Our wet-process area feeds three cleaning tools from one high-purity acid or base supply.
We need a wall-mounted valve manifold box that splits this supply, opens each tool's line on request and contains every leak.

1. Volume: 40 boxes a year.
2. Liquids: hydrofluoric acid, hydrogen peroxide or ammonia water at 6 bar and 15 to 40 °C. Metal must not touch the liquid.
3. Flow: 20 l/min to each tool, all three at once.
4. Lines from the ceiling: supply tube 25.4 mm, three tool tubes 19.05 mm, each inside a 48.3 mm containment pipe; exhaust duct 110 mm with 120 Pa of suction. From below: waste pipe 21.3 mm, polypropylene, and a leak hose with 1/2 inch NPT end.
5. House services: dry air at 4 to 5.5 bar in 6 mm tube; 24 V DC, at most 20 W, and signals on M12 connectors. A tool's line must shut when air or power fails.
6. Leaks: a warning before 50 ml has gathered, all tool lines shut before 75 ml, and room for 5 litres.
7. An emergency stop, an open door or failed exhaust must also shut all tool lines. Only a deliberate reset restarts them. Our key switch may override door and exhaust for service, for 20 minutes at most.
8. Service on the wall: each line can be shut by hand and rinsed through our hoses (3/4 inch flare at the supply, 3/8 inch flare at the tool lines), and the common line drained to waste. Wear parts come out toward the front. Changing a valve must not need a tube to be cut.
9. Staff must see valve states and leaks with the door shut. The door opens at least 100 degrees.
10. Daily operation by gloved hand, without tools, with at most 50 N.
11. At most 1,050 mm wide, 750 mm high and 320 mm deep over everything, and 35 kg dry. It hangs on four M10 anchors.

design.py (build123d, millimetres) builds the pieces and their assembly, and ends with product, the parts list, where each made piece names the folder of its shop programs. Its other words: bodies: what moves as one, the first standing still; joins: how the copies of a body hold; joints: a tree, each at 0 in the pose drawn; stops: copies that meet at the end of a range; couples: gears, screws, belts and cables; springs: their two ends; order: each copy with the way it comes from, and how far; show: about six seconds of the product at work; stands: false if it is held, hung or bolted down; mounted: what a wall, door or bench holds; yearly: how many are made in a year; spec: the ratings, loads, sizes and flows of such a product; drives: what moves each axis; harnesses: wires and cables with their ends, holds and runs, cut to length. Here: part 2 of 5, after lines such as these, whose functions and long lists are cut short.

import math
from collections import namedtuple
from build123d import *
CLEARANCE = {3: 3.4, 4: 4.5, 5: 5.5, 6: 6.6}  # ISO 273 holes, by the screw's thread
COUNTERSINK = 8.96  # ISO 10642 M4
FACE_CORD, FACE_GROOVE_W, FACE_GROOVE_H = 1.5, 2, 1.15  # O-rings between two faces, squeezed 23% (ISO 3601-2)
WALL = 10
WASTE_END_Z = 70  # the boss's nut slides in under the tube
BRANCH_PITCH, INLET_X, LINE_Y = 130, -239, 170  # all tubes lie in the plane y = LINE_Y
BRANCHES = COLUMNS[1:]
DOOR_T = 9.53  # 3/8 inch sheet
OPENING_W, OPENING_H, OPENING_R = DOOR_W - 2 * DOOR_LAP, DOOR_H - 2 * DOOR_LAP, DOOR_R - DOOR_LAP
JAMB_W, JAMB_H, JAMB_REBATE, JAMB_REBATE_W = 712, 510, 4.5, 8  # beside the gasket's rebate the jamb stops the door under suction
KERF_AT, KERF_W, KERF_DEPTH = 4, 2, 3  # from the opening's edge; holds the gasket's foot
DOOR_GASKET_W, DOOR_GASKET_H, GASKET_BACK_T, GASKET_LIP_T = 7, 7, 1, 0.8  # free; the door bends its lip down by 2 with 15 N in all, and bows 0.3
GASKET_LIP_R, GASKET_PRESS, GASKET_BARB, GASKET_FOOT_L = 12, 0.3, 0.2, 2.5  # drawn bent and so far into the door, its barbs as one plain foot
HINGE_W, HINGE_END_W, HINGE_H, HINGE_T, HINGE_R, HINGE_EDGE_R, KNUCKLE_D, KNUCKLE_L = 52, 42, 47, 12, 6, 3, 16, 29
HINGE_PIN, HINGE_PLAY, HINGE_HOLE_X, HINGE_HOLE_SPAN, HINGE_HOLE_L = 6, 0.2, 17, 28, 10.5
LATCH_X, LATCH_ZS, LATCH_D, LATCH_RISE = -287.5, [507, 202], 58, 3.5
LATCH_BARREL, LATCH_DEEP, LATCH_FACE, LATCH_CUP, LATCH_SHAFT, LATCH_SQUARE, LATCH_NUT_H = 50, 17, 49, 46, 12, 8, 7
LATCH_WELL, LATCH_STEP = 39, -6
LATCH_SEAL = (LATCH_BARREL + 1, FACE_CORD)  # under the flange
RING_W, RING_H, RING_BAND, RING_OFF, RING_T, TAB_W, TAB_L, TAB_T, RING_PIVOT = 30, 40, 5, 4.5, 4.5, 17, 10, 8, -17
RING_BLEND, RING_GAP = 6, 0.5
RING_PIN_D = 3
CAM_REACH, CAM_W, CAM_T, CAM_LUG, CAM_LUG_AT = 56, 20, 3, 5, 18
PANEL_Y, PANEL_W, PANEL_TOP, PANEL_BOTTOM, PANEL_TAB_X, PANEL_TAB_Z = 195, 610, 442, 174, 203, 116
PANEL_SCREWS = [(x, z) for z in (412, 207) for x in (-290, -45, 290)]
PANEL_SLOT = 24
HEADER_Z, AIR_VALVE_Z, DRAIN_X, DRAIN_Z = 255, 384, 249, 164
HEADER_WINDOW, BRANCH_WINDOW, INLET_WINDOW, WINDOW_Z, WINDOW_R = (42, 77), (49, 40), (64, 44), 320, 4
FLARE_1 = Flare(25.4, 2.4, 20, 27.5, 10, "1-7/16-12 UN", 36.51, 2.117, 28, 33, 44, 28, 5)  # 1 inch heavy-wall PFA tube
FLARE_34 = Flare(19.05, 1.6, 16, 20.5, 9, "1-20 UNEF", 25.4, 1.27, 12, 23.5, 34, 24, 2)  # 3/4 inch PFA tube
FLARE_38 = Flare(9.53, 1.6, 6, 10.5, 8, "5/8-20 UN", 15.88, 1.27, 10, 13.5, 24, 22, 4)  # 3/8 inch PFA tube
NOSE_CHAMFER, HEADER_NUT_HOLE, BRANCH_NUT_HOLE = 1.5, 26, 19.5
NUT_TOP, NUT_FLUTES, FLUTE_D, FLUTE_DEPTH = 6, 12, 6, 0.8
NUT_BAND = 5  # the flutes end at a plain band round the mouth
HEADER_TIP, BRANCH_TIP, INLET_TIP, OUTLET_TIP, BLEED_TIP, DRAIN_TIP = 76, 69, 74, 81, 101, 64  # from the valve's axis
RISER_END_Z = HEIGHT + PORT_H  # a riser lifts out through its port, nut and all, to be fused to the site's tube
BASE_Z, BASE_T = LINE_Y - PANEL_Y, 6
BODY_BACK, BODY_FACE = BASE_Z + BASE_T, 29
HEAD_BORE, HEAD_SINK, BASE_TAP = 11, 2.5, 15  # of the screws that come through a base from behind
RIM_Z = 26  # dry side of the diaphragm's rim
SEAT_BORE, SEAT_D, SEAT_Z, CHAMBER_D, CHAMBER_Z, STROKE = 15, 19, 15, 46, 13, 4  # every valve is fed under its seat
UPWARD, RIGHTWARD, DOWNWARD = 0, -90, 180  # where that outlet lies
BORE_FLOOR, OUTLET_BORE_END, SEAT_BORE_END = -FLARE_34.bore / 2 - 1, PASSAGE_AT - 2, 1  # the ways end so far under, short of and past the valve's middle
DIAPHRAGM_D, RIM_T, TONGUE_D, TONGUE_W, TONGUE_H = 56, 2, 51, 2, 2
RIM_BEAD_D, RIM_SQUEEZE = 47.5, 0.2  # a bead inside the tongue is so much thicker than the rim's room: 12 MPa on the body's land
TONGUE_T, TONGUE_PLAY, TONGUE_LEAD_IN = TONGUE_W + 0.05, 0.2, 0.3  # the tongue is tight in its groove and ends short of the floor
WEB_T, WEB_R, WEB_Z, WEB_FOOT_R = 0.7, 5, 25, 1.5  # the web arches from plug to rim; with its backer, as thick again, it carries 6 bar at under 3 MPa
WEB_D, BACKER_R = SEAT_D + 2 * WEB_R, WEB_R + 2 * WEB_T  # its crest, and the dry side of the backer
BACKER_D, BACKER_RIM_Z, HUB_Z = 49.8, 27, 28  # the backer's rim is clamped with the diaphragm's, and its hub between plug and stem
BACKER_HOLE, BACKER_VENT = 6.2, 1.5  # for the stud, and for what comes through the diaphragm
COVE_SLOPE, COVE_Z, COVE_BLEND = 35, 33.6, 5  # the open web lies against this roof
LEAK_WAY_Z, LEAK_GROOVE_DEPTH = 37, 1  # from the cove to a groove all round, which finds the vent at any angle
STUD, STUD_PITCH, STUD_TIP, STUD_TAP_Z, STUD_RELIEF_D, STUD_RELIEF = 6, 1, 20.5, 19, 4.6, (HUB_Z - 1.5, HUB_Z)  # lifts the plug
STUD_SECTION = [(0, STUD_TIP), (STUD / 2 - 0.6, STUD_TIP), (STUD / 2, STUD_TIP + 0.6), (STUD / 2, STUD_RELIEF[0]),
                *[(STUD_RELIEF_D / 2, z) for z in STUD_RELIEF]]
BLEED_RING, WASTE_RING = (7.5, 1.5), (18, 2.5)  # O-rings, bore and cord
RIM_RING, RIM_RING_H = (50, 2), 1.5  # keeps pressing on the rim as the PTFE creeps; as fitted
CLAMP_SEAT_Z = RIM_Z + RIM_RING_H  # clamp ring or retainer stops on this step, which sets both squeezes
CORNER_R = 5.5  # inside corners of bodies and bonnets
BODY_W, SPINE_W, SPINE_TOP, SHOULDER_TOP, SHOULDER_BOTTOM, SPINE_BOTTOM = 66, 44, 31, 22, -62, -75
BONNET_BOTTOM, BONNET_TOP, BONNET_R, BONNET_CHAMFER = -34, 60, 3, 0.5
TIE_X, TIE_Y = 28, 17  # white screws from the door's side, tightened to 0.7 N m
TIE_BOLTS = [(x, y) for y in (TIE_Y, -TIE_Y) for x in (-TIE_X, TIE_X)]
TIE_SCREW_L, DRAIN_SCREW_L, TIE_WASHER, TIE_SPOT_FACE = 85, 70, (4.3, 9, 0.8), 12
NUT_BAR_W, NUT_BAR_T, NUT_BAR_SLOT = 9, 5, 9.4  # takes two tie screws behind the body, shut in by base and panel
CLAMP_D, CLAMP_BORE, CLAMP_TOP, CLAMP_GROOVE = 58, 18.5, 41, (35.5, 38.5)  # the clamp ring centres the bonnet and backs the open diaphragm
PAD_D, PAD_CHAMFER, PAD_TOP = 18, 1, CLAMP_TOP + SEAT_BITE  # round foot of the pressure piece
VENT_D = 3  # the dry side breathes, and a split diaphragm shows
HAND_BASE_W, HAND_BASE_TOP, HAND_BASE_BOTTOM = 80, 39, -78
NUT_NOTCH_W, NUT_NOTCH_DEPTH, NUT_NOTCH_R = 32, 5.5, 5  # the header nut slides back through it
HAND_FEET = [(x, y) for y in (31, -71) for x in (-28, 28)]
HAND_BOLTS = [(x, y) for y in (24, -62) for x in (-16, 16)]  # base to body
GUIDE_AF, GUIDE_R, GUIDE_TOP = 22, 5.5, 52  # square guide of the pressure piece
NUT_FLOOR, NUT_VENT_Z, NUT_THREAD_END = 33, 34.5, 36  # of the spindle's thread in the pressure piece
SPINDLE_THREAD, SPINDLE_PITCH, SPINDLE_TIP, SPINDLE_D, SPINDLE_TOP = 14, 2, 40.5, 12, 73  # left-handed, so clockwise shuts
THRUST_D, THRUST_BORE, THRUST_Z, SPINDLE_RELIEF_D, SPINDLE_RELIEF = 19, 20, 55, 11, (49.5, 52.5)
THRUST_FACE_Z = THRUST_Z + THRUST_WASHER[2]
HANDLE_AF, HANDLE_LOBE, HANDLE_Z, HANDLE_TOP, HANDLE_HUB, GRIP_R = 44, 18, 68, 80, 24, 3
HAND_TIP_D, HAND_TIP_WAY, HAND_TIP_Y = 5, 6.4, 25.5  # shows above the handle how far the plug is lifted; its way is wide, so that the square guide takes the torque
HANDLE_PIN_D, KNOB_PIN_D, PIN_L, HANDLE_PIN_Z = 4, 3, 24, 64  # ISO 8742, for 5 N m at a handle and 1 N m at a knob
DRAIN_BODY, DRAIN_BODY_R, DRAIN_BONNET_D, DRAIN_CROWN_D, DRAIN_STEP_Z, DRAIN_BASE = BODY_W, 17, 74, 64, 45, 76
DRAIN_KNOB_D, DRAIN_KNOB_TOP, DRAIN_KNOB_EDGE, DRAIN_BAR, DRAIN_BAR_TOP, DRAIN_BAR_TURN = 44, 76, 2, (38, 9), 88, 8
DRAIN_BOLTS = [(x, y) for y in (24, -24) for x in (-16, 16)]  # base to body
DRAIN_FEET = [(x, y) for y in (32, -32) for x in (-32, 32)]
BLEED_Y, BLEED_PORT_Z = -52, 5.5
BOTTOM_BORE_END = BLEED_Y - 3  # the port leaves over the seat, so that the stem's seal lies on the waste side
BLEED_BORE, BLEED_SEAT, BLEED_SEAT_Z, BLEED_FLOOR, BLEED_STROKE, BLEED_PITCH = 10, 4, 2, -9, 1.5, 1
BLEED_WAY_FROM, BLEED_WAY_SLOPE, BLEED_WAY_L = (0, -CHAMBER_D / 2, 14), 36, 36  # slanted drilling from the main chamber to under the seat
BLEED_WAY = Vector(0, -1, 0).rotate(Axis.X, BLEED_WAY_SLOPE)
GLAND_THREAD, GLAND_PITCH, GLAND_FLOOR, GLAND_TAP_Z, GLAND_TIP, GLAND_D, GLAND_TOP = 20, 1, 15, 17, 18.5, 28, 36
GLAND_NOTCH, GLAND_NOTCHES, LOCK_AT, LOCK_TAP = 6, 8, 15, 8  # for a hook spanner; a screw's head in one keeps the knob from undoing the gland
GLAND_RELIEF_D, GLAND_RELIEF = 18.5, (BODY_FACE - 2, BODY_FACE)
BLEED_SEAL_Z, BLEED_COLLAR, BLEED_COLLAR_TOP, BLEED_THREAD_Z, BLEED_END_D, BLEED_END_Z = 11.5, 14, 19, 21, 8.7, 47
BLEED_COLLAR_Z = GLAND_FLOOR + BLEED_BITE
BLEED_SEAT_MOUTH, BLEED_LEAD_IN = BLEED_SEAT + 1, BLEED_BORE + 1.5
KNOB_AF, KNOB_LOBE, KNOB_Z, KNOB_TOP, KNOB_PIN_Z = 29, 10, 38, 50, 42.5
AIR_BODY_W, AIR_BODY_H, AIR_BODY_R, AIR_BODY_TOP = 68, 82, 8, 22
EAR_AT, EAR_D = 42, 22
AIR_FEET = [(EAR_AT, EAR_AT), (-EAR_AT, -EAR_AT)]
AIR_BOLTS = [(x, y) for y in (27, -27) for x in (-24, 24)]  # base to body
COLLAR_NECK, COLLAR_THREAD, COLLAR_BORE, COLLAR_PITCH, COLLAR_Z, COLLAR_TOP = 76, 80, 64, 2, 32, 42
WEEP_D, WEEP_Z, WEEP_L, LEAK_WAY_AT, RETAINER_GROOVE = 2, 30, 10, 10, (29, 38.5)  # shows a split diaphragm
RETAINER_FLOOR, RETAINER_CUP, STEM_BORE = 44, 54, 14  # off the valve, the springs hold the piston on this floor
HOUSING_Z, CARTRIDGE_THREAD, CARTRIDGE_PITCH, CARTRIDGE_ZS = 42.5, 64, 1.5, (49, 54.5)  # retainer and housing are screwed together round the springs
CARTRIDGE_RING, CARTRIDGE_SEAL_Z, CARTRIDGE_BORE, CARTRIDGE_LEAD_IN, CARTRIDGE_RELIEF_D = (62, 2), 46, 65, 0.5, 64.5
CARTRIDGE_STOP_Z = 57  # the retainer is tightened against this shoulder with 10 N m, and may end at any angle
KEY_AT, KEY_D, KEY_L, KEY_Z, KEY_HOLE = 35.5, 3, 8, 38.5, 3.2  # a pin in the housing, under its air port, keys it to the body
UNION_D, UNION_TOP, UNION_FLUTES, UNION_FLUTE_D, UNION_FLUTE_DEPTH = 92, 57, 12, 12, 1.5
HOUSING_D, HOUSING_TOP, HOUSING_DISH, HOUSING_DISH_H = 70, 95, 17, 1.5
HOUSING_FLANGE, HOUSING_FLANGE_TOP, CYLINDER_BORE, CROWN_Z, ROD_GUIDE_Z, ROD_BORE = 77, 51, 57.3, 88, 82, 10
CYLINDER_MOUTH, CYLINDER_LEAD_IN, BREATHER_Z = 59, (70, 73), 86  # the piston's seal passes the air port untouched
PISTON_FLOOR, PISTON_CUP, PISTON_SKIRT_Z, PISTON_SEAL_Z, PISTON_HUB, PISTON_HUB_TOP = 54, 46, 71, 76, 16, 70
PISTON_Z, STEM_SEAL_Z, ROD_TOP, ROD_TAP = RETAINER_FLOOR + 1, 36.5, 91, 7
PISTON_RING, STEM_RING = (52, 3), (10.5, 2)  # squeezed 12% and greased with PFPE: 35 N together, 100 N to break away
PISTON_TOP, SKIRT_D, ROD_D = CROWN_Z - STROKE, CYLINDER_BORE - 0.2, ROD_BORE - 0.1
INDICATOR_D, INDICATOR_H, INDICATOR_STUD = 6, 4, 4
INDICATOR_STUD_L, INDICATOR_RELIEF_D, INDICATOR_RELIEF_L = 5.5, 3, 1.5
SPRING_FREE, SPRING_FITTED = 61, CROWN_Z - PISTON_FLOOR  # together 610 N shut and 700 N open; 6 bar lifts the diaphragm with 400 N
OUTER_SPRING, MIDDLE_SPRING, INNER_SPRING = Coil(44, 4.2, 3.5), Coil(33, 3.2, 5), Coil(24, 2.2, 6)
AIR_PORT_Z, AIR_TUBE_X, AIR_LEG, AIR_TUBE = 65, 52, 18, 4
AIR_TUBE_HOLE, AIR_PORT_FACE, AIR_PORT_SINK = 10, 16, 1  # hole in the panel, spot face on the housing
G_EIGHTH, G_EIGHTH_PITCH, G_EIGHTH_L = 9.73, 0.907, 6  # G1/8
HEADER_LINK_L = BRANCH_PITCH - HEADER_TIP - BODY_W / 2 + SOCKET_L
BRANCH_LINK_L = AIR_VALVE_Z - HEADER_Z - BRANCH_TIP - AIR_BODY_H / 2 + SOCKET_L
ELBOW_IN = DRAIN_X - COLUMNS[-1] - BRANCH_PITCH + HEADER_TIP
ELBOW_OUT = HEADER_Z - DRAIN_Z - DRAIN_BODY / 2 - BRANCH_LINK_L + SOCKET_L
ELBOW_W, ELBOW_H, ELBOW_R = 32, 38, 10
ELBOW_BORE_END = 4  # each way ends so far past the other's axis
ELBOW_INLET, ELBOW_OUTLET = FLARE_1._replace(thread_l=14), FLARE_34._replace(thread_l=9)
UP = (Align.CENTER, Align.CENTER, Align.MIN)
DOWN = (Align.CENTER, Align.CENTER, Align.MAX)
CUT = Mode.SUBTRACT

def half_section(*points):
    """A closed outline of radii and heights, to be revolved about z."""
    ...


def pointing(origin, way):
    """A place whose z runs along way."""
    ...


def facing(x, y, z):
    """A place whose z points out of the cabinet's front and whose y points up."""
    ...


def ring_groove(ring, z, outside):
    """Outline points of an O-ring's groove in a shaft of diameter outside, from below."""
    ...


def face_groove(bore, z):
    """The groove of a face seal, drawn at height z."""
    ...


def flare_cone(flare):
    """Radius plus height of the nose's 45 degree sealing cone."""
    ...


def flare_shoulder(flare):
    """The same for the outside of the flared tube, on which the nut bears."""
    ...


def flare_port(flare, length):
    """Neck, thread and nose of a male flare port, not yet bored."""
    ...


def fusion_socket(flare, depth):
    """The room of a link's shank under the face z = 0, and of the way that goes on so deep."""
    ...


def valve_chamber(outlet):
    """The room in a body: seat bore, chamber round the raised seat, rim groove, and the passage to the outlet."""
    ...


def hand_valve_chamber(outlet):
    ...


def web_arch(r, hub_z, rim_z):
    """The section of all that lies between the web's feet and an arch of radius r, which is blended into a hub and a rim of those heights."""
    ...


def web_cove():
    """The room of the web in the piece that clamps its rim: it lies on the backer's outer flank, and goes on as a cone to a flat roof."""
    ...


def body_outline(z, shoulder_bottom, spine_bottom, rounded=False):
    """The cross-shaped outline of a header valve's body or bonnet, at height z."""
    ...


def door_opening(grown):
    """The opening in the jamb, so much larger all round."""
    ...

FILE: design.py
def make_door_gasket():
    """z = 0 is the rebate's floor. The lip leans outward, so that the cabinet's suction presses it on."""
    half, door = GASKET_LIP_T / 2, WALL + JAMB_REBATE - DOOR_T
    with BuildPart() as gasket:
        with BuildSketch(Plane.XZ.shift_origin((OPENING_W / 2, 0, 0))):
            with BuildLine(mode=Mode.PRIVATE) as lip:
                RadiusArc((GASKET_LIP_T, GASKET_BACK_T - half), (DOOR_GASKET_W, door + GASKET_PRESS - half), GASKET_LIP_R)
            SlotArc(lip.wire(), GASKET_LIP_T)
            Rectangle(DOOR_GASKET_W, GASKET_BACK_T, align=Align.MIN)
            with Locations((KERF_AT, 0)):
                Rectangle(KERF_W + 2 * GASKET_BARB, GASKET_FOOT_L, align=(Align.CENTER, Align.MAX))
        sweep(path=door_opening(0).wire())
    return gasket.part


def hinge_leaf(side):
    """A covered leaf on that side of the pin, which runs along y; it is screwed on from behind."""
    with BuildPart() as leaf:
        with BuildSketch(Plane.XY.offset(-KNUCKLE_D / 2)) as outline:
            with BuildLine():
                top, bottom = (side * HINGE_END_W / 2, HINGE_H / 2), (side * HINGE_END_W / 2, -HINGE_H / 2)
                Polyline(top, (0, HINGE_H / 2), (0, -HINGE_H / 2), bottom)
                ThreePointArc(bottom, (side * HINGE_W / 2, 0), top)
            make_face()
            fillet([v for v in outline.vertices() if abs(v.X) > 1], HINGE_R)
        extrude(amount=HINGE_T, dir=(0, 0, 1))
        fillet([e for e in leaf.edges().group_by(Axis.Z)[-1] if abs(e.center().X) > 1], HINGE_EDGE_R)
        Cylinder(KNUCKLE_D / 2 + HINGE_PLAY, HINGE_H, rotation=(90, 0, 0), mode=CUT)
        Box(KNUCKLE_D / 2, HINGE_H, KNUCKLE_D, align=DOWN, mode=CUT)
        with Locations(*[(side * HINGE_HOLE_X, s * HINGE_HOLE_SPAN / 2, -KNUCKLE_D / 2) for s in (1, -1)]):
            Cylinder(5 / 2, HINGE_HOLE_L, align=UP, mode=CUT)
    return leaf.part


def make_hinge_frame_leaf():
    length = (HINGE_H - KNUCKLE_L) / 2
    with BuildPart() as leaf:
        add(hinge_leaf(1))
        with GridLocations(0, HINGE_H - length, 1, 2):
            Cylinder(KNUCKLE_D / 2, length, rotation=(90, 0, 0))
            Box(KNUCKLE_D / 2 + 1, length, KNUCKLE_D / 2, align=(Align.MIN, Align.CENTER, Align.MAX))
        Cylinder(HINGE_PIN / 2, HINGE_H, rotation=(90, 0, 0), mode=CUT)
    return leaf.part


def make_hinge_pin():
    with BuildPart() as pin:
        Cylinder(HINGE_PIN / 2, HINGE_H, rotation=(90, 0, 0))
        chamfer(pin.edges().filter_by(GeomType.CIRCLE), 0.5)
    return pin.part


def make_hinge_door_leaf():
    length = KNUCKLE_L - HINGE_PLAY
    with BuildPart() as leaf:
        add(hinge_leaf(-1))
        Cylinder(KNUCKLE_D / 2, length, rotation=(90, 0, 0))
        Box(KNUCKLE_D / 2 + 1, length, KNUCKLE_D / 2, align=(Align.MAX, Align.CENTER, Align.MAX))
        Cylinder(HINGE_PIN / 2 + 0.05, length, rotation=(90, 0, 0), mode=CUT)
    return leaf.part


def make_latch_housing():
    cup, floor = LATCH_CUP / 2 + 0.1, 2.5 - LATCH_DEEP
    with BuildPart() as housing:
        revolve(half_section((LATCH_SHAFT / 2 + 0.1, -LATCH_DEEP), (LATCH_BARREL / 2, -LATCH_DEEP), (LATCH_BARREL / 2, 0), (LATCH_D / 2, 0),
                             (LATCH_D / 2, LATCH_RISE), (LATCH_FACE / 2 + 0.1, LATCH_RISE), (LATCH_FACE / 2 + 0.1, 1.5), (cup, 1.5),
                             (cup, LATCH_STEP - 0.1), (LATCH_WELL / 2 + 0.1, LATCH_STEP - 0.1), (LATCH_WELL / 2 + 0.1, floor), (LATCH_SHAFT / 2 + 0.1, floor)), Axis.Z)
        fillet(housing.edges().filter_by(GeomType.CIRCLE).group_by(Axis.Z)[-1].sort_by(SortBy.RADIUS)[-1], 3)
        extrude(face_groove(LATCH_SEAL[0], 0), amount=FACE_GROOVE_H, mode=CUT)
        beside = (CAM_W + CAM_LUG) / 2
        with Locations((-CAM_LUG_AT, beside, -LATCH_DEEP), (beside, -CAM_LUG_AT, -LATCH_DEEP)):  # the cam's quarter turn ends on these
            Cylinder(CAM_LUG / 2, 2 * WALL + CAM_T - LATCH_DEEP, align=DOWN)
    return housing.part


def ring_oval(grown):
    """The outline of the latch's ring, so much larger all round."""
    with BuildSketch(Plane.XY.offset(LATCH_RISE)) as oval:
        with Locations((RING_OFF, 0)):
            Ellipse(RING_W / 2 + grown, RING_H / 2 + grown)
    return oval.sketch


def ring_outline(grown):
    """The same, blended into its tab."""
    with BuildSketch(Plane.XY.offset(LATCH_RISE)) as outline:
        add(ring_oval(grown))
        with Locations((RING_PIVOT, 0)):
            Rectangle(TAB_L, TAB_W + 2 * grown, align=(Align.MIN, Align.CENTER))
        fillet(outline.vertices().group_by(Axis.X)[1], RING_BLEND - grown)
    return outline.sketch


def make_latch_cup():
    floor, pivot_z = 2.6 - LATCH_DEEP, LATCH_RISE - TAB_T / 2
    with BuildPart() as cup:
        revolve(half_section((0, LATCH_RISE), (LATCH_FACE / 2, LATCH_RISE), (LATCH_FACE / 2, 1.5), (LATCH_CUP / 2, 1.5), (LATCH_CUP / 2, LATCH_STEP),
                             (LATCH_WELL / 2, LATCH_STEP), (LATCH_WELL / 2, floor), (LATCH_SHAFT / 2, floor), (LATCH_SHAFT / 2, -2 * WALL), (0, -2 * WALL)), Axis.Z)
        with Locations((0, 0, -2 * WALL)):
            Box(LATCH_SQUARE, LATCH_SQUARE, CAM_T, align=DOWN)
        extrude(ring_outline(RING_GAP), amount=-RING_T, mode=CUT)
        extrude(ring_oval(1 - RING_BAND), amount=floor + 2 - LATCH_RISE, mode=CUT)  # room for a finger
        fillet(cup.edges().filter_by_position(Axis.Z, floor + 1.9, floor + 2.1), 6)
        with Locations((RING_PIVOT - TAB_T / 2, 0, LATCH_RISE)):
            Box(TAB_T / 2 + TAB_L, TAB_W + 2 * RING_GAP, TAB_T + 0.5, align=(Align.MIN, Align.CENTER, Align.MAX), mode=CUT)
        with Locations((RING_PIVOT, 0, pivot_z)):
            Cylinder(RING_PIN_D / 2 + 0.05, TAB_W + 6.2, rotation=(90, 0, 0), mode=CUT)
        with Locations((0, 0, -2 * WALL - CAM_T)):
            Cylinder(5 / 2, 9, align=UP, mode=CUT)
    return cup.part


def make_latch_ring():
    with BuildPart() as ring:
        extrude(ring_outline(0), amount=-RING_T)
        extrude(ring_oval(-RING_BAND), amount=-RING_T, mode=CUT)
        fillet(ring.faces().sort_by(Axis.Z)[-1].inner_wires()[0].edges(), 1.5)
        with Locations((RING_PIVOT, 0, LATCH_RISE - TAB_T / 2)):
            Cylinder(TAB_T / 2 - 0.1, TAB_W, rotation=(90, 0, 0))
            Cylinder(RING_PIN_D / 2, TAB_W + 6, rotation=(90, 0, 0))
    return ring.part


def make_latch_cam():
    with BuildPart() as cam:
        with BuildSketch():
            with Locations(((CAM_W / 2 - CAM_REACH) / 2, 0)):
                SlotOverall(CAM_REACH + CAM_W / 2, CAM_W)
        extrude(amount=-CAM_T)
        face = cam.faces().sort_by(Axis.Z)[-1]
        chamfer(face.edges(), 7, 2.5, reference=face)  # the ramp draws the door onto its gasket
        Cylinder(CAM_W / 2, CAM_T, align=DOWN)
        Cylinder(LATCH_SHAFT / 2 + 2, 2 * WALL - LATCH_DEEP - 0.1, align=UP)
        Cylinder(LATCH_SHAFT / 2, CAM_T, align=UP, mode=CUT)
        Box(LATCH_SQUARE, LATCH_SQUARE, CAM_T, align=DOWN, mode=CUT)
    return cam.part


def make_latch_nut():
    with BuildPart() as nut:
        Cylinder(LATCH_D / 2 - 0.5, LATCH_NUT_H, align=DOWN)
        Hole(LATCH_BARREL / 2)
        with PolarLocations(LATCH_D / 2 + 0.5, 8):
            Hole(2)
    return nut.part


# ================================================================ valve panel and tube joints
def make_valve_panel():
    half = PANEL_W / 2
    with BuildPart() as panel:
        with BuildSketch() as outline:
            Polygon((-half, PANEL_BOTTOM), (PANEL_TAB_X, PANEL_BOTTOM), (PANEL_TAB_X, PANEL_TAB_Z), (half, PANEL_TAB_Z),
                    (half, PANEL_TOP), (-half, PANEL_TOP), align=None)
            fillet(outline.vertices(), WINDOW_R)
            with Locations(*[(x - BRANCH_PITCH / 2, HEADER_Z) for x in BRANCHES]):  # room for fingers behind the nuts
                RectangleRounded(*HEADER_WINDOW, WINDOW_R, mode=CUT)
            with Locations(*[(x, WINDOW_Z) for x in BRANCHES]):
                RectangleRounded(*BRANCH_WINDOW, WINDOW_R, mode=CUT)
            with Locations((INLET_X, WINDOW_Z)):
                RectangleRounded(*INLET_WINDOW, WINDOW_R, mode=CUT)
            with Locations(*PANEL_SCREWS):
                SlotOverall(PANEL_SLOT, CLEARANCE[6], mode=CUT)
        extrude(amount=-WALL)
        with Locations(*VALVE_FEET):
            Hole(5 / 2)
        with Locations(*[(x + AIR_TUBE_X, AIR_VALVE_Z) for x in BRANCHES]):  # air tubes
            Hole(AIR_TUBE_HOLE / 2)
    return panel.part


def flared_tube(flare, length):
    """A tube whose bell lies over a port's nose, and whose plain end lies so far from the tip."""
    inner, outer, nose, mouth = flare.tube / 2 - flare.wall, flare.tube / 2, flare.nose / 2, 1 - flare.nose_l
    cone, shoulder = flare_cone(flare), flare_shoulder(flare)
    with BuildPart() as tube:
        revolve(half_section((nose, mouth), (nose + flare.wall, mouth), (nose + flare.wall, shoulder - nose - flare.wall), (outer, shoulder - outer),
                             (outer, length), (inner, length), (inner, cone - inner), (nose, cone - nose)), Axis.Z)
    return tube.part


def fluted_nut(flare, cone, hole, blind=False):
    """A hand nut whose inner cone lies at radius plus height = cone, and ends at the radius hole."""
    mouth, core, thread_end = NUT_TOP - flare.nut_l, (flare.thread - flare.pitch) / 2, 1 - flare.nose_l
    top = cone - hole if blind else NUT_TOP
    with BuildPart() as nut:
        with Locations((0, 0, NUT_TOP)):
            Cylinder(flare.nut / 2, flare.nut_l, align=DOWN)
        fillet(nut.edges().group_by(Axis.Z)[-1], flare.crown)
        with Locations((0, 0, NUT_TOP)), PolarLocations((flare.nut + FLUTE_D) / 2 - FLUTE_DEPTH, NUT_FLUTES):
            Hole(FLUTE_D / 2, flare.nut_l - NUT_BAND)
        revolve(half_section((0, mouth), (flare.thread / 2, mouth), (flare.thread / 2, thread_end), (core, thread_end), (core, cone - core),
                             (hole, cone - hole), *([] if blind else [(hole, top)]), (0, top)), Axis.Z, mode=CUT)
    return nut.part


def make_header_link():
    return flared_tube(FLARE_1, HEADER_LINK_L)


def make_branch_link():
    return flared_tube(FLARE_34, BRANCH_LINK_L)


def make_header_nut():
    return fluted_nut(FLARE_1, flare_shoulder(FLARE_1), HEADER_NUT_HOLE / 2)


def make_branch_nut():
    return fluted_nut(FLARE_34, flare_shoulder(FLARE_34), BRANCH_NUT_HOLE / 2)


def make_bleed_cap():
    return fluted_nut(FLARE_38, flare_cone(FLARE_38), FLARE_38.bore / 2, blind=True)


def make_flush_cap():
    with BuildPart() as cap:
        add(fluted_nut(FLARE_34, flare_cone(FLARE_34), FLARE_34.bore / 2, blind=True))
        with Locations((0, 0, NUT_TOP)):
            Cylinder(FLARE_34.bore / 2, 8, align=UP)
        fillet(cap.edges().group_by(Axis.Z)[-1], 3)
    return cap.part


def make_inlet_riser():
    return flared_tube(FLARE_1, RISER_END_Z - HEADER_Z - INLET_TIP)  # clear tube up into the roof port


def make_outlet_riser():
    return flared_tube(FLARE_34, RISER_END_Z - AIR_VALVE_Z - OUTLET_TIP)  # clear tube up into the roof port


def make_waste_tube():
    return flared_tube(FLARE_34, DRAIN_Z - DRAIN_TIP - WASTE_END_Z)


def elbow_outline(past=0):
    """The elbow's block seen from the door, run on so far along its two ports."""
    with BuildSketch() as outline:
        with Locations((ELBOW_W / 2, ELBOW_H / 2)):
            Rectangle(ELBOW_W + past, ELBOW_H + past, align=Align.MAX)
        fillet(outline.vertices().group_by(Axis.X)[-1].sort_by(Axis.Y)[-1], ELBOW_W / 2)
    return outline.sketch


def make_drain_elbow():
    with BuildPart() as elbow:
        extrude(elbow_outline(), amount=ELBOW_H / 2, both=True)
        fillet([e for e in elbow.edges().filter_by(Plane.XY) if e.center().X > 1 - ELBOW_W / 2 and e.center().Y > 1 - ELBOW_H / 2], ELBOW_R)
        with Locations(pointing((-ELBOW_IN, 0, 0), (-1, 0, 0))):
            add(flare_port(ELBOW_INLET, ELBOW_IN - ELBOW_W / 2))
            Hole(ELBOW_INLET.bore / 2, ELBOW_IN + ELBOW_BORE_END)
        with Locations(pointing((0, -ELBOW_OUT, 0), (0, -1, 0))):
            add(flare_port(ELBOW_OUTLET, ELBOW_OUT - ELBOW_H / 2))
            Hole(ELBOW_OUTLET.bore / 2, ELBOW_OUT + ELBOW_BORE_END)
    return elbow.part


# ================================================================ hand valves
def bore_ends(outlet):
    """Where the bores of a header valve's socket and top port end: one in the outlet's passage, the other under the seat."""
    return (OUTLET_BORE_END, -SEAT_BORE_END) if outlet == RIGHTWARD else (-FLARE_1.bore / 2, OUTLET_BORE_END)


def header_valve_body(top, top_tip, bottom, outlet):
    """The chamber lies on the side that is shut off; it opens to the outlet and, by the bleed valve, to the bottom port."""
    right_end, top_end = bore_ends(outlet)
    right_side, top_port = pointing((BODY_W / 2, 0, 0), (1, 0, 0)), pointing((0, top_tip, 0), (0, 1, 0))
    bottom_port = pointing((0, -BLEED_TIP, BLEED_PORT_Z), (0, -1, 0))
    with BuildPart() as body:
        extrude(body_outline(BODY_BACK, SHOULDER_BOTTOM, SPINE_BOTTOM), amount=BODY_FACE - BODY_BACK)
        with Locations(right_side):
            add(fusion_socket(FLARE_1, BODY_W / 2 - right_end), mode=CUT)
        with Locations(top_port):
            add(flare_port(top, top_tip - SPINE_TOP))
            Hole(top.bore / 2, top_tip - top_end)
        with Locations(bottom_port):
            add(flare_port(bottom, BLEED_TIP + SPINE_BOTTOM))
            Hole(FLARE_38.bore / 2, BLEED_TIP + BOTTOM_BORE_END)
        add(hand_valve_chamber(outlet), mode=CUT)
        with Locations((0, BLEED_Y, BODY_FACE)):
            CounterBoreHole((GLAND_THREAD - GLAND_PITCH) / 2, GLAND_THREAD / 2, BODY_FACE - GLAND_TAP_Z, BODY_FACE - GLAND_FLOOR)
        with Locations((0, BLEED_Y, GLAND_FLOOR)):
            CounterSinkHole(BLEED_BORE / 2, BLEED_LEAD_IN / 2, GLAND_FLOOR - BLEED_SEAT_Z, 90)
        with Locations((0, BLEED_Y, BLEED_SEAT_Z)):
            CounterSinkHole(BLEED_SEAT / 2, BLEED_SEAT_MOUTH / 2, BLEED_SEAT_Z - BLEED_FLOOR, 90)
        with Locations((0, BLEED_Y - LOCK_AT, BODY_FACE)):
            Hole(3 / 2, LOCK_TAP)
        with Locations(pointing(BLEED_WAY_FROM, -BLEED_WAY)):
            Hole(BLEED_SEAT / 2, BLEED_WAY_L)
        with Locations(*TIE_BOLTS):
            Hole(CLEARANCE[4] / 2)
        with Locations(*[(x, y, BODY_BACK) for x, y in HAND_BOLTS]):
            Cylinder(4 / 2, BASE_TAP, align=UP, mode=CUT)
    return body.part


def make_inlet_body():
    return header_valve_body(FLARE_1, INLET_TIP, FLARE_34, RIGHTWARD)


def make_isolator_body():
    with BuildPart() as body:
        add(header_valve_body(FLARE_34, BRANCH_TIP, FLARE_38, UPWARD))
        with Locations(pointing((-HEADER_TIP, 0, 0), (-1, 0, 0))):  # the header runs right through
            add(flare_port(FLARE_1, HEADER_TIP - BODY_W / 2))
            Hole(FLARE_1.bore / 2, HEADER_TIP)
    return body.part


def make_drain_body():
    with BuildPart() as body:
        with BuildSketch(Plane.XY.offset(BODY_BACK)):
            RectangleRounded(DRAIN_BODY, DRAIN_BODY, DRAIN_BODY_R)
        extrude(amount=BODY_FACE - BODY_BACK)
        with Locations(pointing((0, DRAIN_BODY / 2, 0), (0, 1, 0))):
            add(fusion_socket(FLARE_34, DRAIN_BODY / 2 + SEAT_BORE_END), mode=CUT)
        with Locations(pointing((0, -DRAIN_TIP, 0), (0, -1, 0))):
            add(flare_port(FLARE_34, DRAIN_TIP - DRAIN_BODY / 2))
            Hole(FLARE_34.bore / 2, DRAIN_TIP - OUTLET_BORE_END)
        add(hand_valve_chamber(DOWNWARD), mode=CUT)
        with Locations(*TIE_BOLTS):
            Hole(CLEARANCE[4] / 2)
        with Locations(*[(x, y, BODY_BACK) for x, y in DRAIN_BOLTS]):
            Cylinder(4 / 2, BASE_TAP, align=UP, mode=CUT)
    return body.part


def valve_base(outline, bolts, feet, nut_bars=True):
    """A plate that is screwed to a body from behind and to the panel from the front."""
    with BuildPart() as base:
        extrude(outline, amount=BASE_T)
        with Locations(*[pointing((x, y, BASE_Z + HEAD_SINK), (0, 0, -1)) for x, y in bolts]):
            CounterSinkHole(CLEARANCE[4] / 2, COUNTERSINK / 2, counter_sink_angle=90)
            Cylinder(HEAD_BORE / 2, HEAD_SINK, align=UP, mode=CUT)
        with Locations(*[(x, y, BODY_BACK) for x, y in feet]):
            Hole(CLEARANCE[5] / 2)
        if nut_bars:
            with BuildSketch(Plane.XY.offset(BASE_Z)):
                with GridLocations(2 * TIE_X, 0, 2, 1):
                    SlotCenterToCenter(2 * TIE_Y, NUT_BAR_SLOT, rotation=90)
            extrude(amount=BASE_T, mode=CUT)
    return base.part


def make_nut_bar():
    with BuildPart() as bar:
        with BuildSketch():
            SlotCenterToCenter(2 * TIE_Y, NUT_BAR_W, rotation=90)
        extrude(amount=-NUT_BAR_T)
        with GridLocations(0, 2 * TIE_Y, 1, 2):
            Hole(4 / 2)
    return bar.part


def make_hand_valve_base():
    with BuildSketch(Plane.XY.offset(BASE_Z)) as outline:
        with Locations((0, HAND_BASE_TOP)):
            RectangleRounded(HAND_BASE_W, HAND_BASE_TOP - HAND_BASE_BOTTOM, 6, align=(Align.CENTER, Align.MAX))
        with Locations((HAND_BASE_W / 2, 0)):
            RectangleRounded(2 * NUT_NOTCH_DEPTH, NUT_NOTCH_W, NUT_NOTCH_R, mode=CUT)
    return valve_base(outline.sketch, HAND_BOLTS, HAND_FEET)


def make_drain_base():
    with BuildSketch(Plane.XY.offset(BASE_Z)) as outline:
        RectangleRounded(DRAIN_BASE, DRAIN_BASE, 7)
    return valve_base(outline.sketch, DRAIN_BOLTS, DRAIN_FEET)


def bonnet_room(underside):
    """Seat of the clamp ring, square guide, the tip's way, thrust face, spindle bearing, screw holes, and the vent that ends at y = underside."""
    with BuildPart() as room:
        revolve(half_section((0, BODY_FACE), (CLAMP_D / 2, BODY_FACE), (CLAMP_D / 2, CLAMP_TOP), (THRUST_BORE / 2, CLAMP_TOP),
                             (THRUST_BORE / 2, THRUST_FACE_Z), (SPINDLE_D / 2, THRUST_FACE_Z), (SPINDLE_D / 2, BONNET_TOP), (0, BONNET_TOP)), Axis.Z)
        with BuildSketch(Plane.XY.offset(CLAMP_TOP)):
            RectangleRounded(GUIDE_AF, GUIDE_AF, GUIDE_R)
            with Locations((0, HAND_TIP_Y / 2)):
                SlotCenterToCenter(HAND_TIP_Y, HAND_TIP_WAY, rotation=90)
        extrude(amount=GUIDE_TOP - CLAMP_TOP)
        with Locations((0, HAND_TIP_Y, GUIDE_TOP)):
            Cylinder(HAND_TIP_WAY / 2, BONNET_TOP - GUIDE_TOP, align=UP)
        with Locations(facing(0, 0, LEAK_WAY_Z)):
            Cylinder(VENT_D / 2, -underside, align=UP)
        with Locations(*[(x, y, BODY_FACE) for x, y in TIE_BOLTS]):
            Cylinder(CLEARANCE[4] / 2, BONNET_TOP - BODY_FACE, align=UP)
    return room.part


def make_bonnet():
    with BuildPart() as bonnet:
        extrude(body_outline(BODY_FACE, BONNET_BOTTOM, 0, rounded=True), amount=BONNET_TOP - BODY_FACE)
        chamfer(bonnet.edges().group_by(Axis.Z)[-1], BONNET_CHAMFER)
        add(bonnet_room(BONNET_BOTTOM), mode=CUT)
    return bonnet.part


def make_drain_bonnet():
    with BuildPart() as bonnet:
        revolve(half_section((0, BODY_FACE), (DRAIN_BONNET_D / 2, BODY_FACE), (DRAIN_BONNET_D / 2, DRAIN_STEP_Z),
                             (DRAIN_CROWN_D / 2, DRAIN_STEP_Z + 4), (DRAIN_CROWN_D / 2, BONNET_TOP), (0, BONNET_TOP)), Axis.Z)
        fillet(bonnet.edges().filter_by(GeomType.CIRCLE).group_by(Axis.Z)[-1], 2)
        add(bonnet_room(-DRAIN_BASE / 2), mode=CUT)
        with Locations(*[(x, y, DRAIN_STEP_Z) for x, y in TIE_BOLTS]):
            Cylinder(TIE_SPOT_FACE / 2, BONNET_TOP - DRAIN_STEP_Z, align=UP, mode=CUT)
    return bonnet.part


def make_clamp_ring():
    r, step, bore = CLAMP_D / 2 - 0.05, RIM_RING[0] / 2, CLAMP_BORE / 2
    root, (low, high) = CLAMP_D / 2 - LEAK_GROOVE_DEPTH, CLAMP_GROOVE
    with BuildPart() as ring:
        revolve(half_section((bore, BACKER_RIM_Z), (step, BACKER_RIM_Z), (step, CLAMP_SEAT_Z), (r, CLAMP_SEAT_Z), (r, low), (root, low),
                             (root, high), (r, high), (r, CLAMP_TOP), (bore, CLAMP_TOP)), Axis.Z)
        chamfer(ring.edges().filter_by(GeomType.CIRCLE).group_by(Axis.Z)[-1].sort_by(SortBy.RADIUS)[-1], 0.5)
        add(web_cove(), mode=CUT)
        with Locations(facing(0, 0, LEAK_WAY_Z)):
            Hole(WEEP_D / 2)
    return ring.part


def make_diaphragm():
    """Plug, web and rim in one unbroken piece, drawn shut and with its rim not yet squeezed."""
    rim, edge, plug, foot = RIM_Z - RIM_T, DIAPHRAGM_D / 2 - 0.1, SEAT_D / 2, WEB_D / 2 + WEB_R
    bead, land, tip = RIM_BEAD_D / 2, rim - RIM_SQUEEZE, rim - TONGUE_H + TONGUE_PLAY
    inner, outer = (TONGUE_D - TONGUE_T) / 2, (TONGUE_D + TONGUE_T) / 2
    with BuildPart() as diaphragm:
        with BuildSketch(Plane.XZ) as section:
            Polygon((0, SEAT_Z), (plug, SEAT_Z), (plug, WEB_Z), (foot, WEB_Z), (foot, rim), (bead, rim), (bead, land), (inner, land), (inner, tip),
                    (outer, tip), (outer, rim), (edge, rim), (edge, RIM_Z), (0, RIM_Z), align=None)
            add(web_arch(WEB_R + WEB_T, RIM_Z, RIM_Z))
            with Locations((WEB_D / 2, WEB_Z)):
                Circle(WEB_R, arc_size=180, align=None, mode=CUT)
            chamfer(section.vertices().group_by(Axis.Y)[1], TONGUE_LEAD_IN)
        revolve(axis=Axis.Z)
        with Locations((0, 0, RIM_Z)):
            Hole(STUD / 2, RIM_Z - STUD_TAP_Z)
    return diaphragm.part


def make_backer():
    """A second ply on the diaphragm's dry side: it takes half the tension, and slides on the first as they bend."""
    with BuildPart() as backer:
        with BuildSketch(Plane.XZ):
            add(web_arch(BACKER_R, HUB_Z, BACKER_RIM_Z))
            add(web_arch(WEB_R + WEB_T, RIM_Z, RIM_Z), mode=CUT)
        revolve(axis=Axis.Z)
        Hole(BACKER_HOLE / 2)
        with Locations((0, -WEB_D / 2)):
            Hole(BACKER_VENT / 2)
    return backer.part


def make_pressure_piece():
    top, r = GUIDE_TOP - STROKE, PAD_D / 2
    with BuildPart() as piece:
        with BuildSketch(Plane.XY.offset(top)):
            RectangleRounded(GUIDE_AF - 0.2, GUIDE_AF - 0.2, GUIDE_R)
            with Locations((0, HAND_TIP_Y / 2)):  # the arm of the tip
                SlotCenterToCenter(HAND_TIP_Y, HAND_TIP_D, rotation=90)
        extrude(amount=PAD_TOP - top)
        with Locations((0, HAND_TIP_Y, top)):
            Cylinder(HAND_TIP_D / 2, BONNET_TOP - top, align=UP)
        revolve(half_section(*STUD_SECTION, (r - PAD_CHAMFER, HUB_Z), (r, HUB_Z + PAD_CHAMFER), (r, PAD_TOP), (0, PAD_TOP)), Axis.Z)
        with Locations((0, 0, top)):
            CounterBoreHole((SPINDLE_THREAD - SPINDLE_PITCH) / 2, SPINDLE_THREAD / 2, top - NUT_THREAD_END, top - NUT_FLOOR)
        with Locations(facing(0, -r, NUT_VENT_Z)):
            Hole(WEEP_D / 2, r)
    return piece.part


def make_spindle():
    r, relief, (thread_end, collar) = SPINDLE_D / 2 - 0.05, SPINDLE_RELIEF_D / 2, SPINDLE_RELIEF
    with BuildPart() as spindle:
        revolve(half_section((0, SPINDLE_TIP), (relief, SPINDLE_TIP), (SPINDLE_THREAD / 2, SPINDLE_TIP + 1.5), (SPINDLE_THREAD / 2, thread_end),
                             (relief, thread_end), (relief, collar), (THRUST_D / 2, collar), (THRUST_D / 2, THRUST_Z), (r, THRUST_Z),
                             (r, SPINDLE_TOP - 0.5), (r - 0.5, SPINDLE_TOP), (0, SPINDLE_TOP)), Axis.Z)
        with Locations(pointing((0, 0, HANDLE_PIN_Z), (1, 0, 0))):
            Hole(HANDLE_PIN_D / 2)
    return spindle.part


def lobed_grip(across_flats, lobe, bottom, top):
    with BuildPart() as grip:
        with BuildSketch(Plane.XY.offset(bottom)) as outline:
            RegularPolygon(across_flats / 2, 6, major_radius=False, rotation=30)
            fillet(outline.vertices(), lobe)
        extrude(amount=top - bottom)
        fillet(grip.edges().group_by(Axis.Z)[-1], GRIP_R)
    return grip.part


def pinned_hub(grip):
    """A handle: the grip on a hub that is bored for the spindle and its cross pin."""
    foot = BONNET_TOP + 0.1
    with BuildPart() as handle:
        add(grip)
        with Locations((0, 0, foot)):
            Cylinder(HANDLE_HUB / 2, HANDLE_Z - foot, align=UP)
            Cylinder(SPINDLE_D / 2, SPINDLE_TOP + 0.5 - foot, align=UP, mode=CUT)
        with Locations(pointing((0, 0, HANDLE_PIN_Z), (1, 0, 0))):
            Hole(HANDLE_PIN_D / 2)
    return handle.part


def make_handwheel():
    return pinned_hub(lobed_grip(HANDLE_AF, HANDLE_LOBE, HANDLE_Z, HANDLE_TOP))


def make_drain_handle():
    with BuildPart() as grip:
        with Locations((0, 0, HANDLE_Z)):
            Cylinder(DRAIN_KNOB_D / 2, DRAIN_KNOB_TOP - HANDLE_Z, align=UP)
        chamfer(grip.edges().group_by(Axis.Z)[-1], DRAIN_KNOB_EDGE)
        with BuildSketch(Plane.XY.offset(DRAIN_KNOB_TOP)):
            SlotOverall(*DRAIN_BAR)
        extrude(amount=DRAIN_BAR_TOP - DRAIN_KNOB_TOP)
        fillet(grip.edges().group_by(Axis.Z)[-1], GRIP_R)
    return pinned_hub(grip.part)

def make_bleed_stem():
    land, tip = BLEED_BORE - 0.1, BLEED_SEAT_Z - 1
    with BuildPart() as stem:
        revolve(half_section((0, tip), (BLEED_SEAT / 2 - 0.5, tip), (BLEED_SEAT / 2 + 1, tip + 1.5), (BLEED_SEAT / 2 + 1, BLEED_SEAL_Z - 4),
                             (land / 2, BLEED_SEAL_Z - 2.5), *ring_groove(BLEED_RING, BLEED_SEAL_Z, land), (land / 2, BLEED_COLLAR_Z),
                             (BLEED_COLLAR / 2, BLEED_COLLAR_Z), (BLEED_COLLAR / 2, BLEED_COLLAR_TOP), (BLEED_END_D / 2, BLEED_COLLAR_TOP),
                             (BLEED_END_D / 2, BLEED_THREAD_Z), (BLEED_BORE / 2, BLEED_THREAD_Z), (BLEED_BORE / 2, KNOB_Z),
                             (BLEED_END_D / 2 - 0.05, KNOB_Z), (BLEED_END_D / 2 - 0.05, BLEED_END_Z), (0, BLEED_END_Z)), Axis.Z)
        chamfer(stem.edges().filter_by(GeomType.CIRCLE).group_by(Axis.Z)[-1], 0.5)
        with Locations(pointing((0, 0, KNOB_PIN_Z), (1, 0, 0))):
            Hole(KNOB_PIN_D / 2)
    return stem.part


def make_bleed_gland():
    stop, relief = BLEED_COLLAR_TOP + BLEED_STROKE, GLAND_RELIEF_D / 2
    with BuildPart() as gland:
        revolve(half_section((BLEED_COLLAR / 2 + 0.25, GLAND_TIP), (relief, GLAND_TIP), (GLAND_THREAD / 2, GLAND_TIP + 0.5),
                             (GLAND_THREAD / 2, GLAND_RELIEF[0]), (relief, GLAND_RELIEF[0]), (relief, BODY_FACE), (GLAND_D / 2, BODY_FACE),
                             (GLAND_D / 2, GLAND_TOP), (BLEED_BORE / 2, GLAND_TOP), (BLEED_BORE / 2, stop), (BLEED_COLLAR / 2 + 0.25, stop)), Axis.Z)
        with PolarLocations(LOCK_AT, GLAND_NOTCHES):
            Hole(GLAND_NOTCH / 2)
    return gland.part


def make_bleed_knob():
    with BuildPart() as knob:
        add(lobed_grip(KNOB_AF, KNOB_LOBE, KNOB_Z, KNOB_TOP))
        with Locations((0, 0, KNOB_Z)):
            Cylinder(BLEED_END_D / 2, BLEED_END_Z + 0.5 - KNOB_Z, align=UP, mode=CUT)
        with Locations(pointing((0, 0, KNOB_PIN_Z), (1, 0, 0))):
            Hole(KNOB_PIN_D / 2)
    return knob.part


# ================================================================ air valves
def make_air_valve_body():
    with BuildPart() as body:
        with BuildSketch(Plane.XY.offset(BODY_BACK)):
            RectangleRounded(AIR_BODY_W, AIR_BODY_H, AIR_BODY_R)
        extrude(amount=AIR_BODY_TOP - BODY_BACK)
        revolve(half_section((0, AIR_BODY_TOP), (COLLAR_NECK / 2, AIR_BODY_TOP), (COLLAR_NECK / 2, COLLAR_Z), (COLLAR_THREAD / 2, COLLAR_Z),
                             (COLLAR_THREAD / 2, COLLAR_TOP - 1), (COLLAR_THREAD / 2 - 1, COLLAR_TOP), (COLLAR_BORE / 2, COLLAR_TOP),
                             (COLLAR_BORE / 2, CLAMP_SEAT_Z), (0, CLAMP_SEAT_Z)), Axis.Z)
        with Locations(pointing((0, OUTLET_TIP, 0), (0, 1, 0))):
            add(flare_port(FLARE_34, OUTLET_TIP - AIR_BODY_H / 2))
            Hole(FLARE_34.bore / 2, OUTLET_TIP - OUTLET_BORE_END)
        with Locations(pointing((0, -AIR_BODY_H / 2, 0), (0, -1, 0))):
            add(fusion_socket(FLARE_34, AIR_BODY_H / 2 + SEAT_BORE_END), mode=CUT)
        add(valve_chamber(UPWARD), mode=CUT)
        with Locations(pointing((0, -COLLAR_NECK / 2, WEEP_Z), (0, -1, 0))):
            Hole(WEEP_D / 2, WEEP_L)
        with Locations((KEY_AT, 0, COLLAR_TOP)):
            Hole(KEY_HOLE / 2, COLLAR_TOP - KEY_Z + 1)
        with Locations(*[(x, y, BODY_BACK) for x, y in AIR_BOLTS]):
            Cylinder(4 / 2, BASE_TAP, align=UP, mode=CUT)
    return body.part


def make_air_valve_base():
    with BuildSketch(Plane.XY.offset(BASE_Z)) as outline:
        RectangleRounded(AIR_BODY_W, AIR_BODY_H, AIR_BODY_R)
        SlotCenterPoint((0, 0), AIR_FEET[0], EAR_D)
        fillet([v for v in outline.vertices() if math.isclose(abs(v.X - v.Y), EAR_D / math.sqrt(2)) and abs(v.X + v.Y) < 2 * EAR_AT - 1], CORNER_R)
    return valve_base(outline.sketch, AIR_BOLTS, AIR_FEET, nut_bars=False)


def make_retainer():
    """The actuator's bottom: it clamps the diaphragm's rim and guides the stem."""
    step, plug, collar = RIM_RING[0] / 2, COLLAR_BORE / 2 - 0.05, CARTRIDGE_BORE / 2 - 0.05
    root, (low, high) = COLLAR_BORE / 2 - LEAK_GROOVE_DEPTH, RETAINER_GROOVE
    neck, thread, (thread_z, thread_top) = CARTRIDGE_RING[0] / 2, CARTRIDGE_THREAD / 2, CARTRIDGE_ZS
    with BuildPart() as retainer:
        revolve(half_section((0, BACKER_RIM_Z), (step, BACKER_RIM_Z), (step, CLAMP_SEAT_Z), (plug - 0.5, CLAMP_SEAT_Z), (plug, CLAMP_SEAT_Z + 0.5),
                             (plug, low), (root, low), (root, high), (plug, high), (plug, HOUSING_Z), (collar, HOUSING_Z),
                             (collar, CARTRIDGE_SEAL_Z), (neck, CARTRIDGE_SEAL_Z), (neck, thread_z), (thread, thread_z), (thread, thread_top),
                             (neck, thread_top + 1), (neck, CARTRIDGE_STOP_Z), (RETAINER_CUP / 2, CARTRIDGE_STOP_Z),
                             (RETAINER_CUP / 2, RETAINER_FLOOR), (0, RETAINER_FLOOR)), Axis.Z)
        add(web_cove(), mode=CUT)
        with Locations((0, 0, RETAINER_FLOOR)):
            CounterSinkHole(STEM_BORE / 2, STEM_BORE / 2 + 0.5, counter_sink_angle=40)
        with Locations(*[pointing((0, s * plug, LEAK_WAY_Z), (0, s, 0)) for s in (-1, 1)]):  # the leak ways also take a pin spanner
            Hole(WEEP_D / 2, plug - LEAK_WAY_AT)
        with Locations(*[(0, s * LEAK_WAY_AT, COVE_Z) for s in (-1, 1)]):
            Cylinder(WEEP_D / 2, high - COVE_Z, align=UP, mode=CUT)
    return retainer.part


def make_piston():
    """Stem, spring cup and indicator rod in one piece."""
    stem, skirt, rod, wall = STEM_BORE - 0.1, SKIRT_D, ROD_D, PISTON_CUP / 2 + 3
    with BuildPart() as piston:
        revolve(half_section(*STUD_SECTION, (stem / 2, HUB_Z), *ring_groove(STEM_RING, STEM_SEAL_Z, stem), (stem / 2, PISTON_Z),
                             (stem / 2 + 5, PISTON_Z), (wall, PISTON_FLOOR - 5), (wall, PISTON_SKIRT_Z - 2), (skirt / 2, PISTON_SKIRT_Z),
                             *ring_groove(PISTON_RING, PISTON_SEAL_Z, skirt), (skirt / 2, PISTON_TOP), (PISTON_CUP / 2, PISTON_TOP),
                             (PISTON_CUP / 2, PISTON_FLOOR), (PISTON_HUB / 2, PISTON_FLOOR), (PISTON_HUB / 2, PISTON_HUB_TOP),
                             (rod / 2, PISTON_HUB_TOP), (rod / 2, ROD_TOP - 0.5), (rod / 2 - 0.5, ROD_TOP), (0, ROD_TOP)), Axis.Z)
        with Locations((0, 0, ROD_TOP)):
            Hole(INDICATOR_STUD / 2, ROD_TAP)
    return piston.part


def make_indicator():
    with BuildPart() as indicator:
        Cylinder(INDICATOR_D / 2, INDICATOR_H, align=UP)
        fillet(indicator.edges().group_by(Axis.Z)[-1], 1)
        Cylinder(INDICATOR_RELIEF_D / 2, INDICATOR_RELIEF_L, align=DOWN)
        with Locations((0, 0, -INDICATOR_RELIEF_L)):
            Cylinder(INDICATOR_STUD / 2, INDICATOR_STUD_L - INDICATOR_RELIEF_L, align=DOWN)
        chamfer(indicator.edges().group_by(Axis.Z)[0], 0.5)
    return indicator.part


def coil_spring(coil):
    """The room that the coils take; the middle spring is wound left-hand so that they can't mesh"""
    with BuildPart() as spring:
        Cylinder(coil.outer / 2, SPRING_FITTED, align=UP)
        Hole(coil.outer / 2 - coil.wire)
    return spring.part


def make_outer_spring():
    return coil_spring(OUTER_SPRING)


def make_middle_spring():
    return coil_spring(MIDDLE_SPRING)


def make_inner_spring():
    return coil_spring(INNER_SPRING)


def make_actuator_housing():
    bore, seal, thread, relief, (thread_z, thread_top) = CYLINDER_BORE / 2, CARTRIDGE_BORE / 2, CARTRIDGE_THREAD / 2, CARTRIDGE_RELIEF_D / 2, CARTRIDGE_ZS
    with BuildPart() as housing:
        revolve(half_section((CYLINDER_MOUTH / 2, CARTRIDGE_STOP_Z), (relief, CARTRIDGE_STOP_Z), (relief, thread_top), (thread, thread_top),
                             (thread, thread_z), (seal, thread_z), (seal, HOUSING_Z + CARTRIDGE_LEAD_IN), (seal + CARTRIDGE_LEAD_IN, HOUSING_Z),
                             (HOUSING_FLANGE / 2, HOUSING_Z), (HOUSING_FLANGE / 2, HOUSING_FLANGE_TOP),
                             (HOUSING_D / 2, HOUSING_FLANGE_TOP), (HOUSING_D / 2, HOUSING_TOP), (HOUSING_DISH / 2, HOUSING_TOP),
                             (ROD_BORE / 2, HOUSING_TOP - HOUSING_DISH_H), (ROD_BORE / 2, ROD_GUIDE_Z + 0.5), (ROD_BORE / 2 + 0.5, ROD_GUIDE_Z),
                             (PISTON_HUB / 2, ROD_GUIDE_Z), (PISTON_HUB / 2, CROWN_Z), (bore, CROWN_Z), (bore, CYLINDER_LEAD_IN[1]),
                             (CYLINDER_MOUTH / 2, CYLINDER_LEAD_IN[0])), Axis.Z)
        fillet(housing.edges().filter_by(GeomType.CIRCLE).group_by(Axis.Z)[-1].sort_by(SortBy.RADIUS)[-1], 5)
        with Locations(pointing((HOUSING_D / 2, 0, AIR_PORT_Z), (1, 0, 0))):  # air port, under the piston
            CounterBoreHole(G_EIGHTH / 2, AIR_PORT_FACE / 2, AIR_PORT_SINK, HOUSING_D / 2 - bore)
        with Locations(pointing((0, -HOUSING_D / 2, BREATHER_Z), (0, -1, 0))):  # the spring room breathes
            Hole(WEEP_D / 2, WEEP_L)
        with Locations((KEY_AT, 0, KEY_Z)):
            Cylinder(KEY_D / 2, KEY_L, align=UP, mode=CUT)
    return housing.part


def make_union_ring():
    thread, lip = COLLAR_THREAD / 2, HOUSING_D / 2 + 0.25
    with BuildPart() as ring:
        revolve(half_section((thread, COLLAR_Z), (UNION_D / 2 - 1, COLLAR_Z), (UNION_D / 2, COLLAR_Z + 1), (UNION_D / 2, UNION_TOP), (lip, UNION_TOP),
                             (lip, HOUSING_FLANGE_TOP), (thread + 0.5, HOUSING_FLANGE_TOP), (thread + 0.5, COLLAR_TOP), (thread, COLLAR_TOP)), Axis.Z)
        fillet(ring.edges().filter_by(GeomType.CIRCLE).group_by(Axis.Z)[-1].sort_by(SortBy.RADIUS)[-1], 2)
        with Locations((0, 0, UNION_TOP)), PolarLocations((UNION_D + UNION_FLUTE_D) / 2 - UNION_FLUTE_DEPTH, UNION_FLUTES):
            Hole(UNION_FLUTE_D / 2, UNION_TOP - COLLAR_Z - NUT_BAND)
    return ring.part
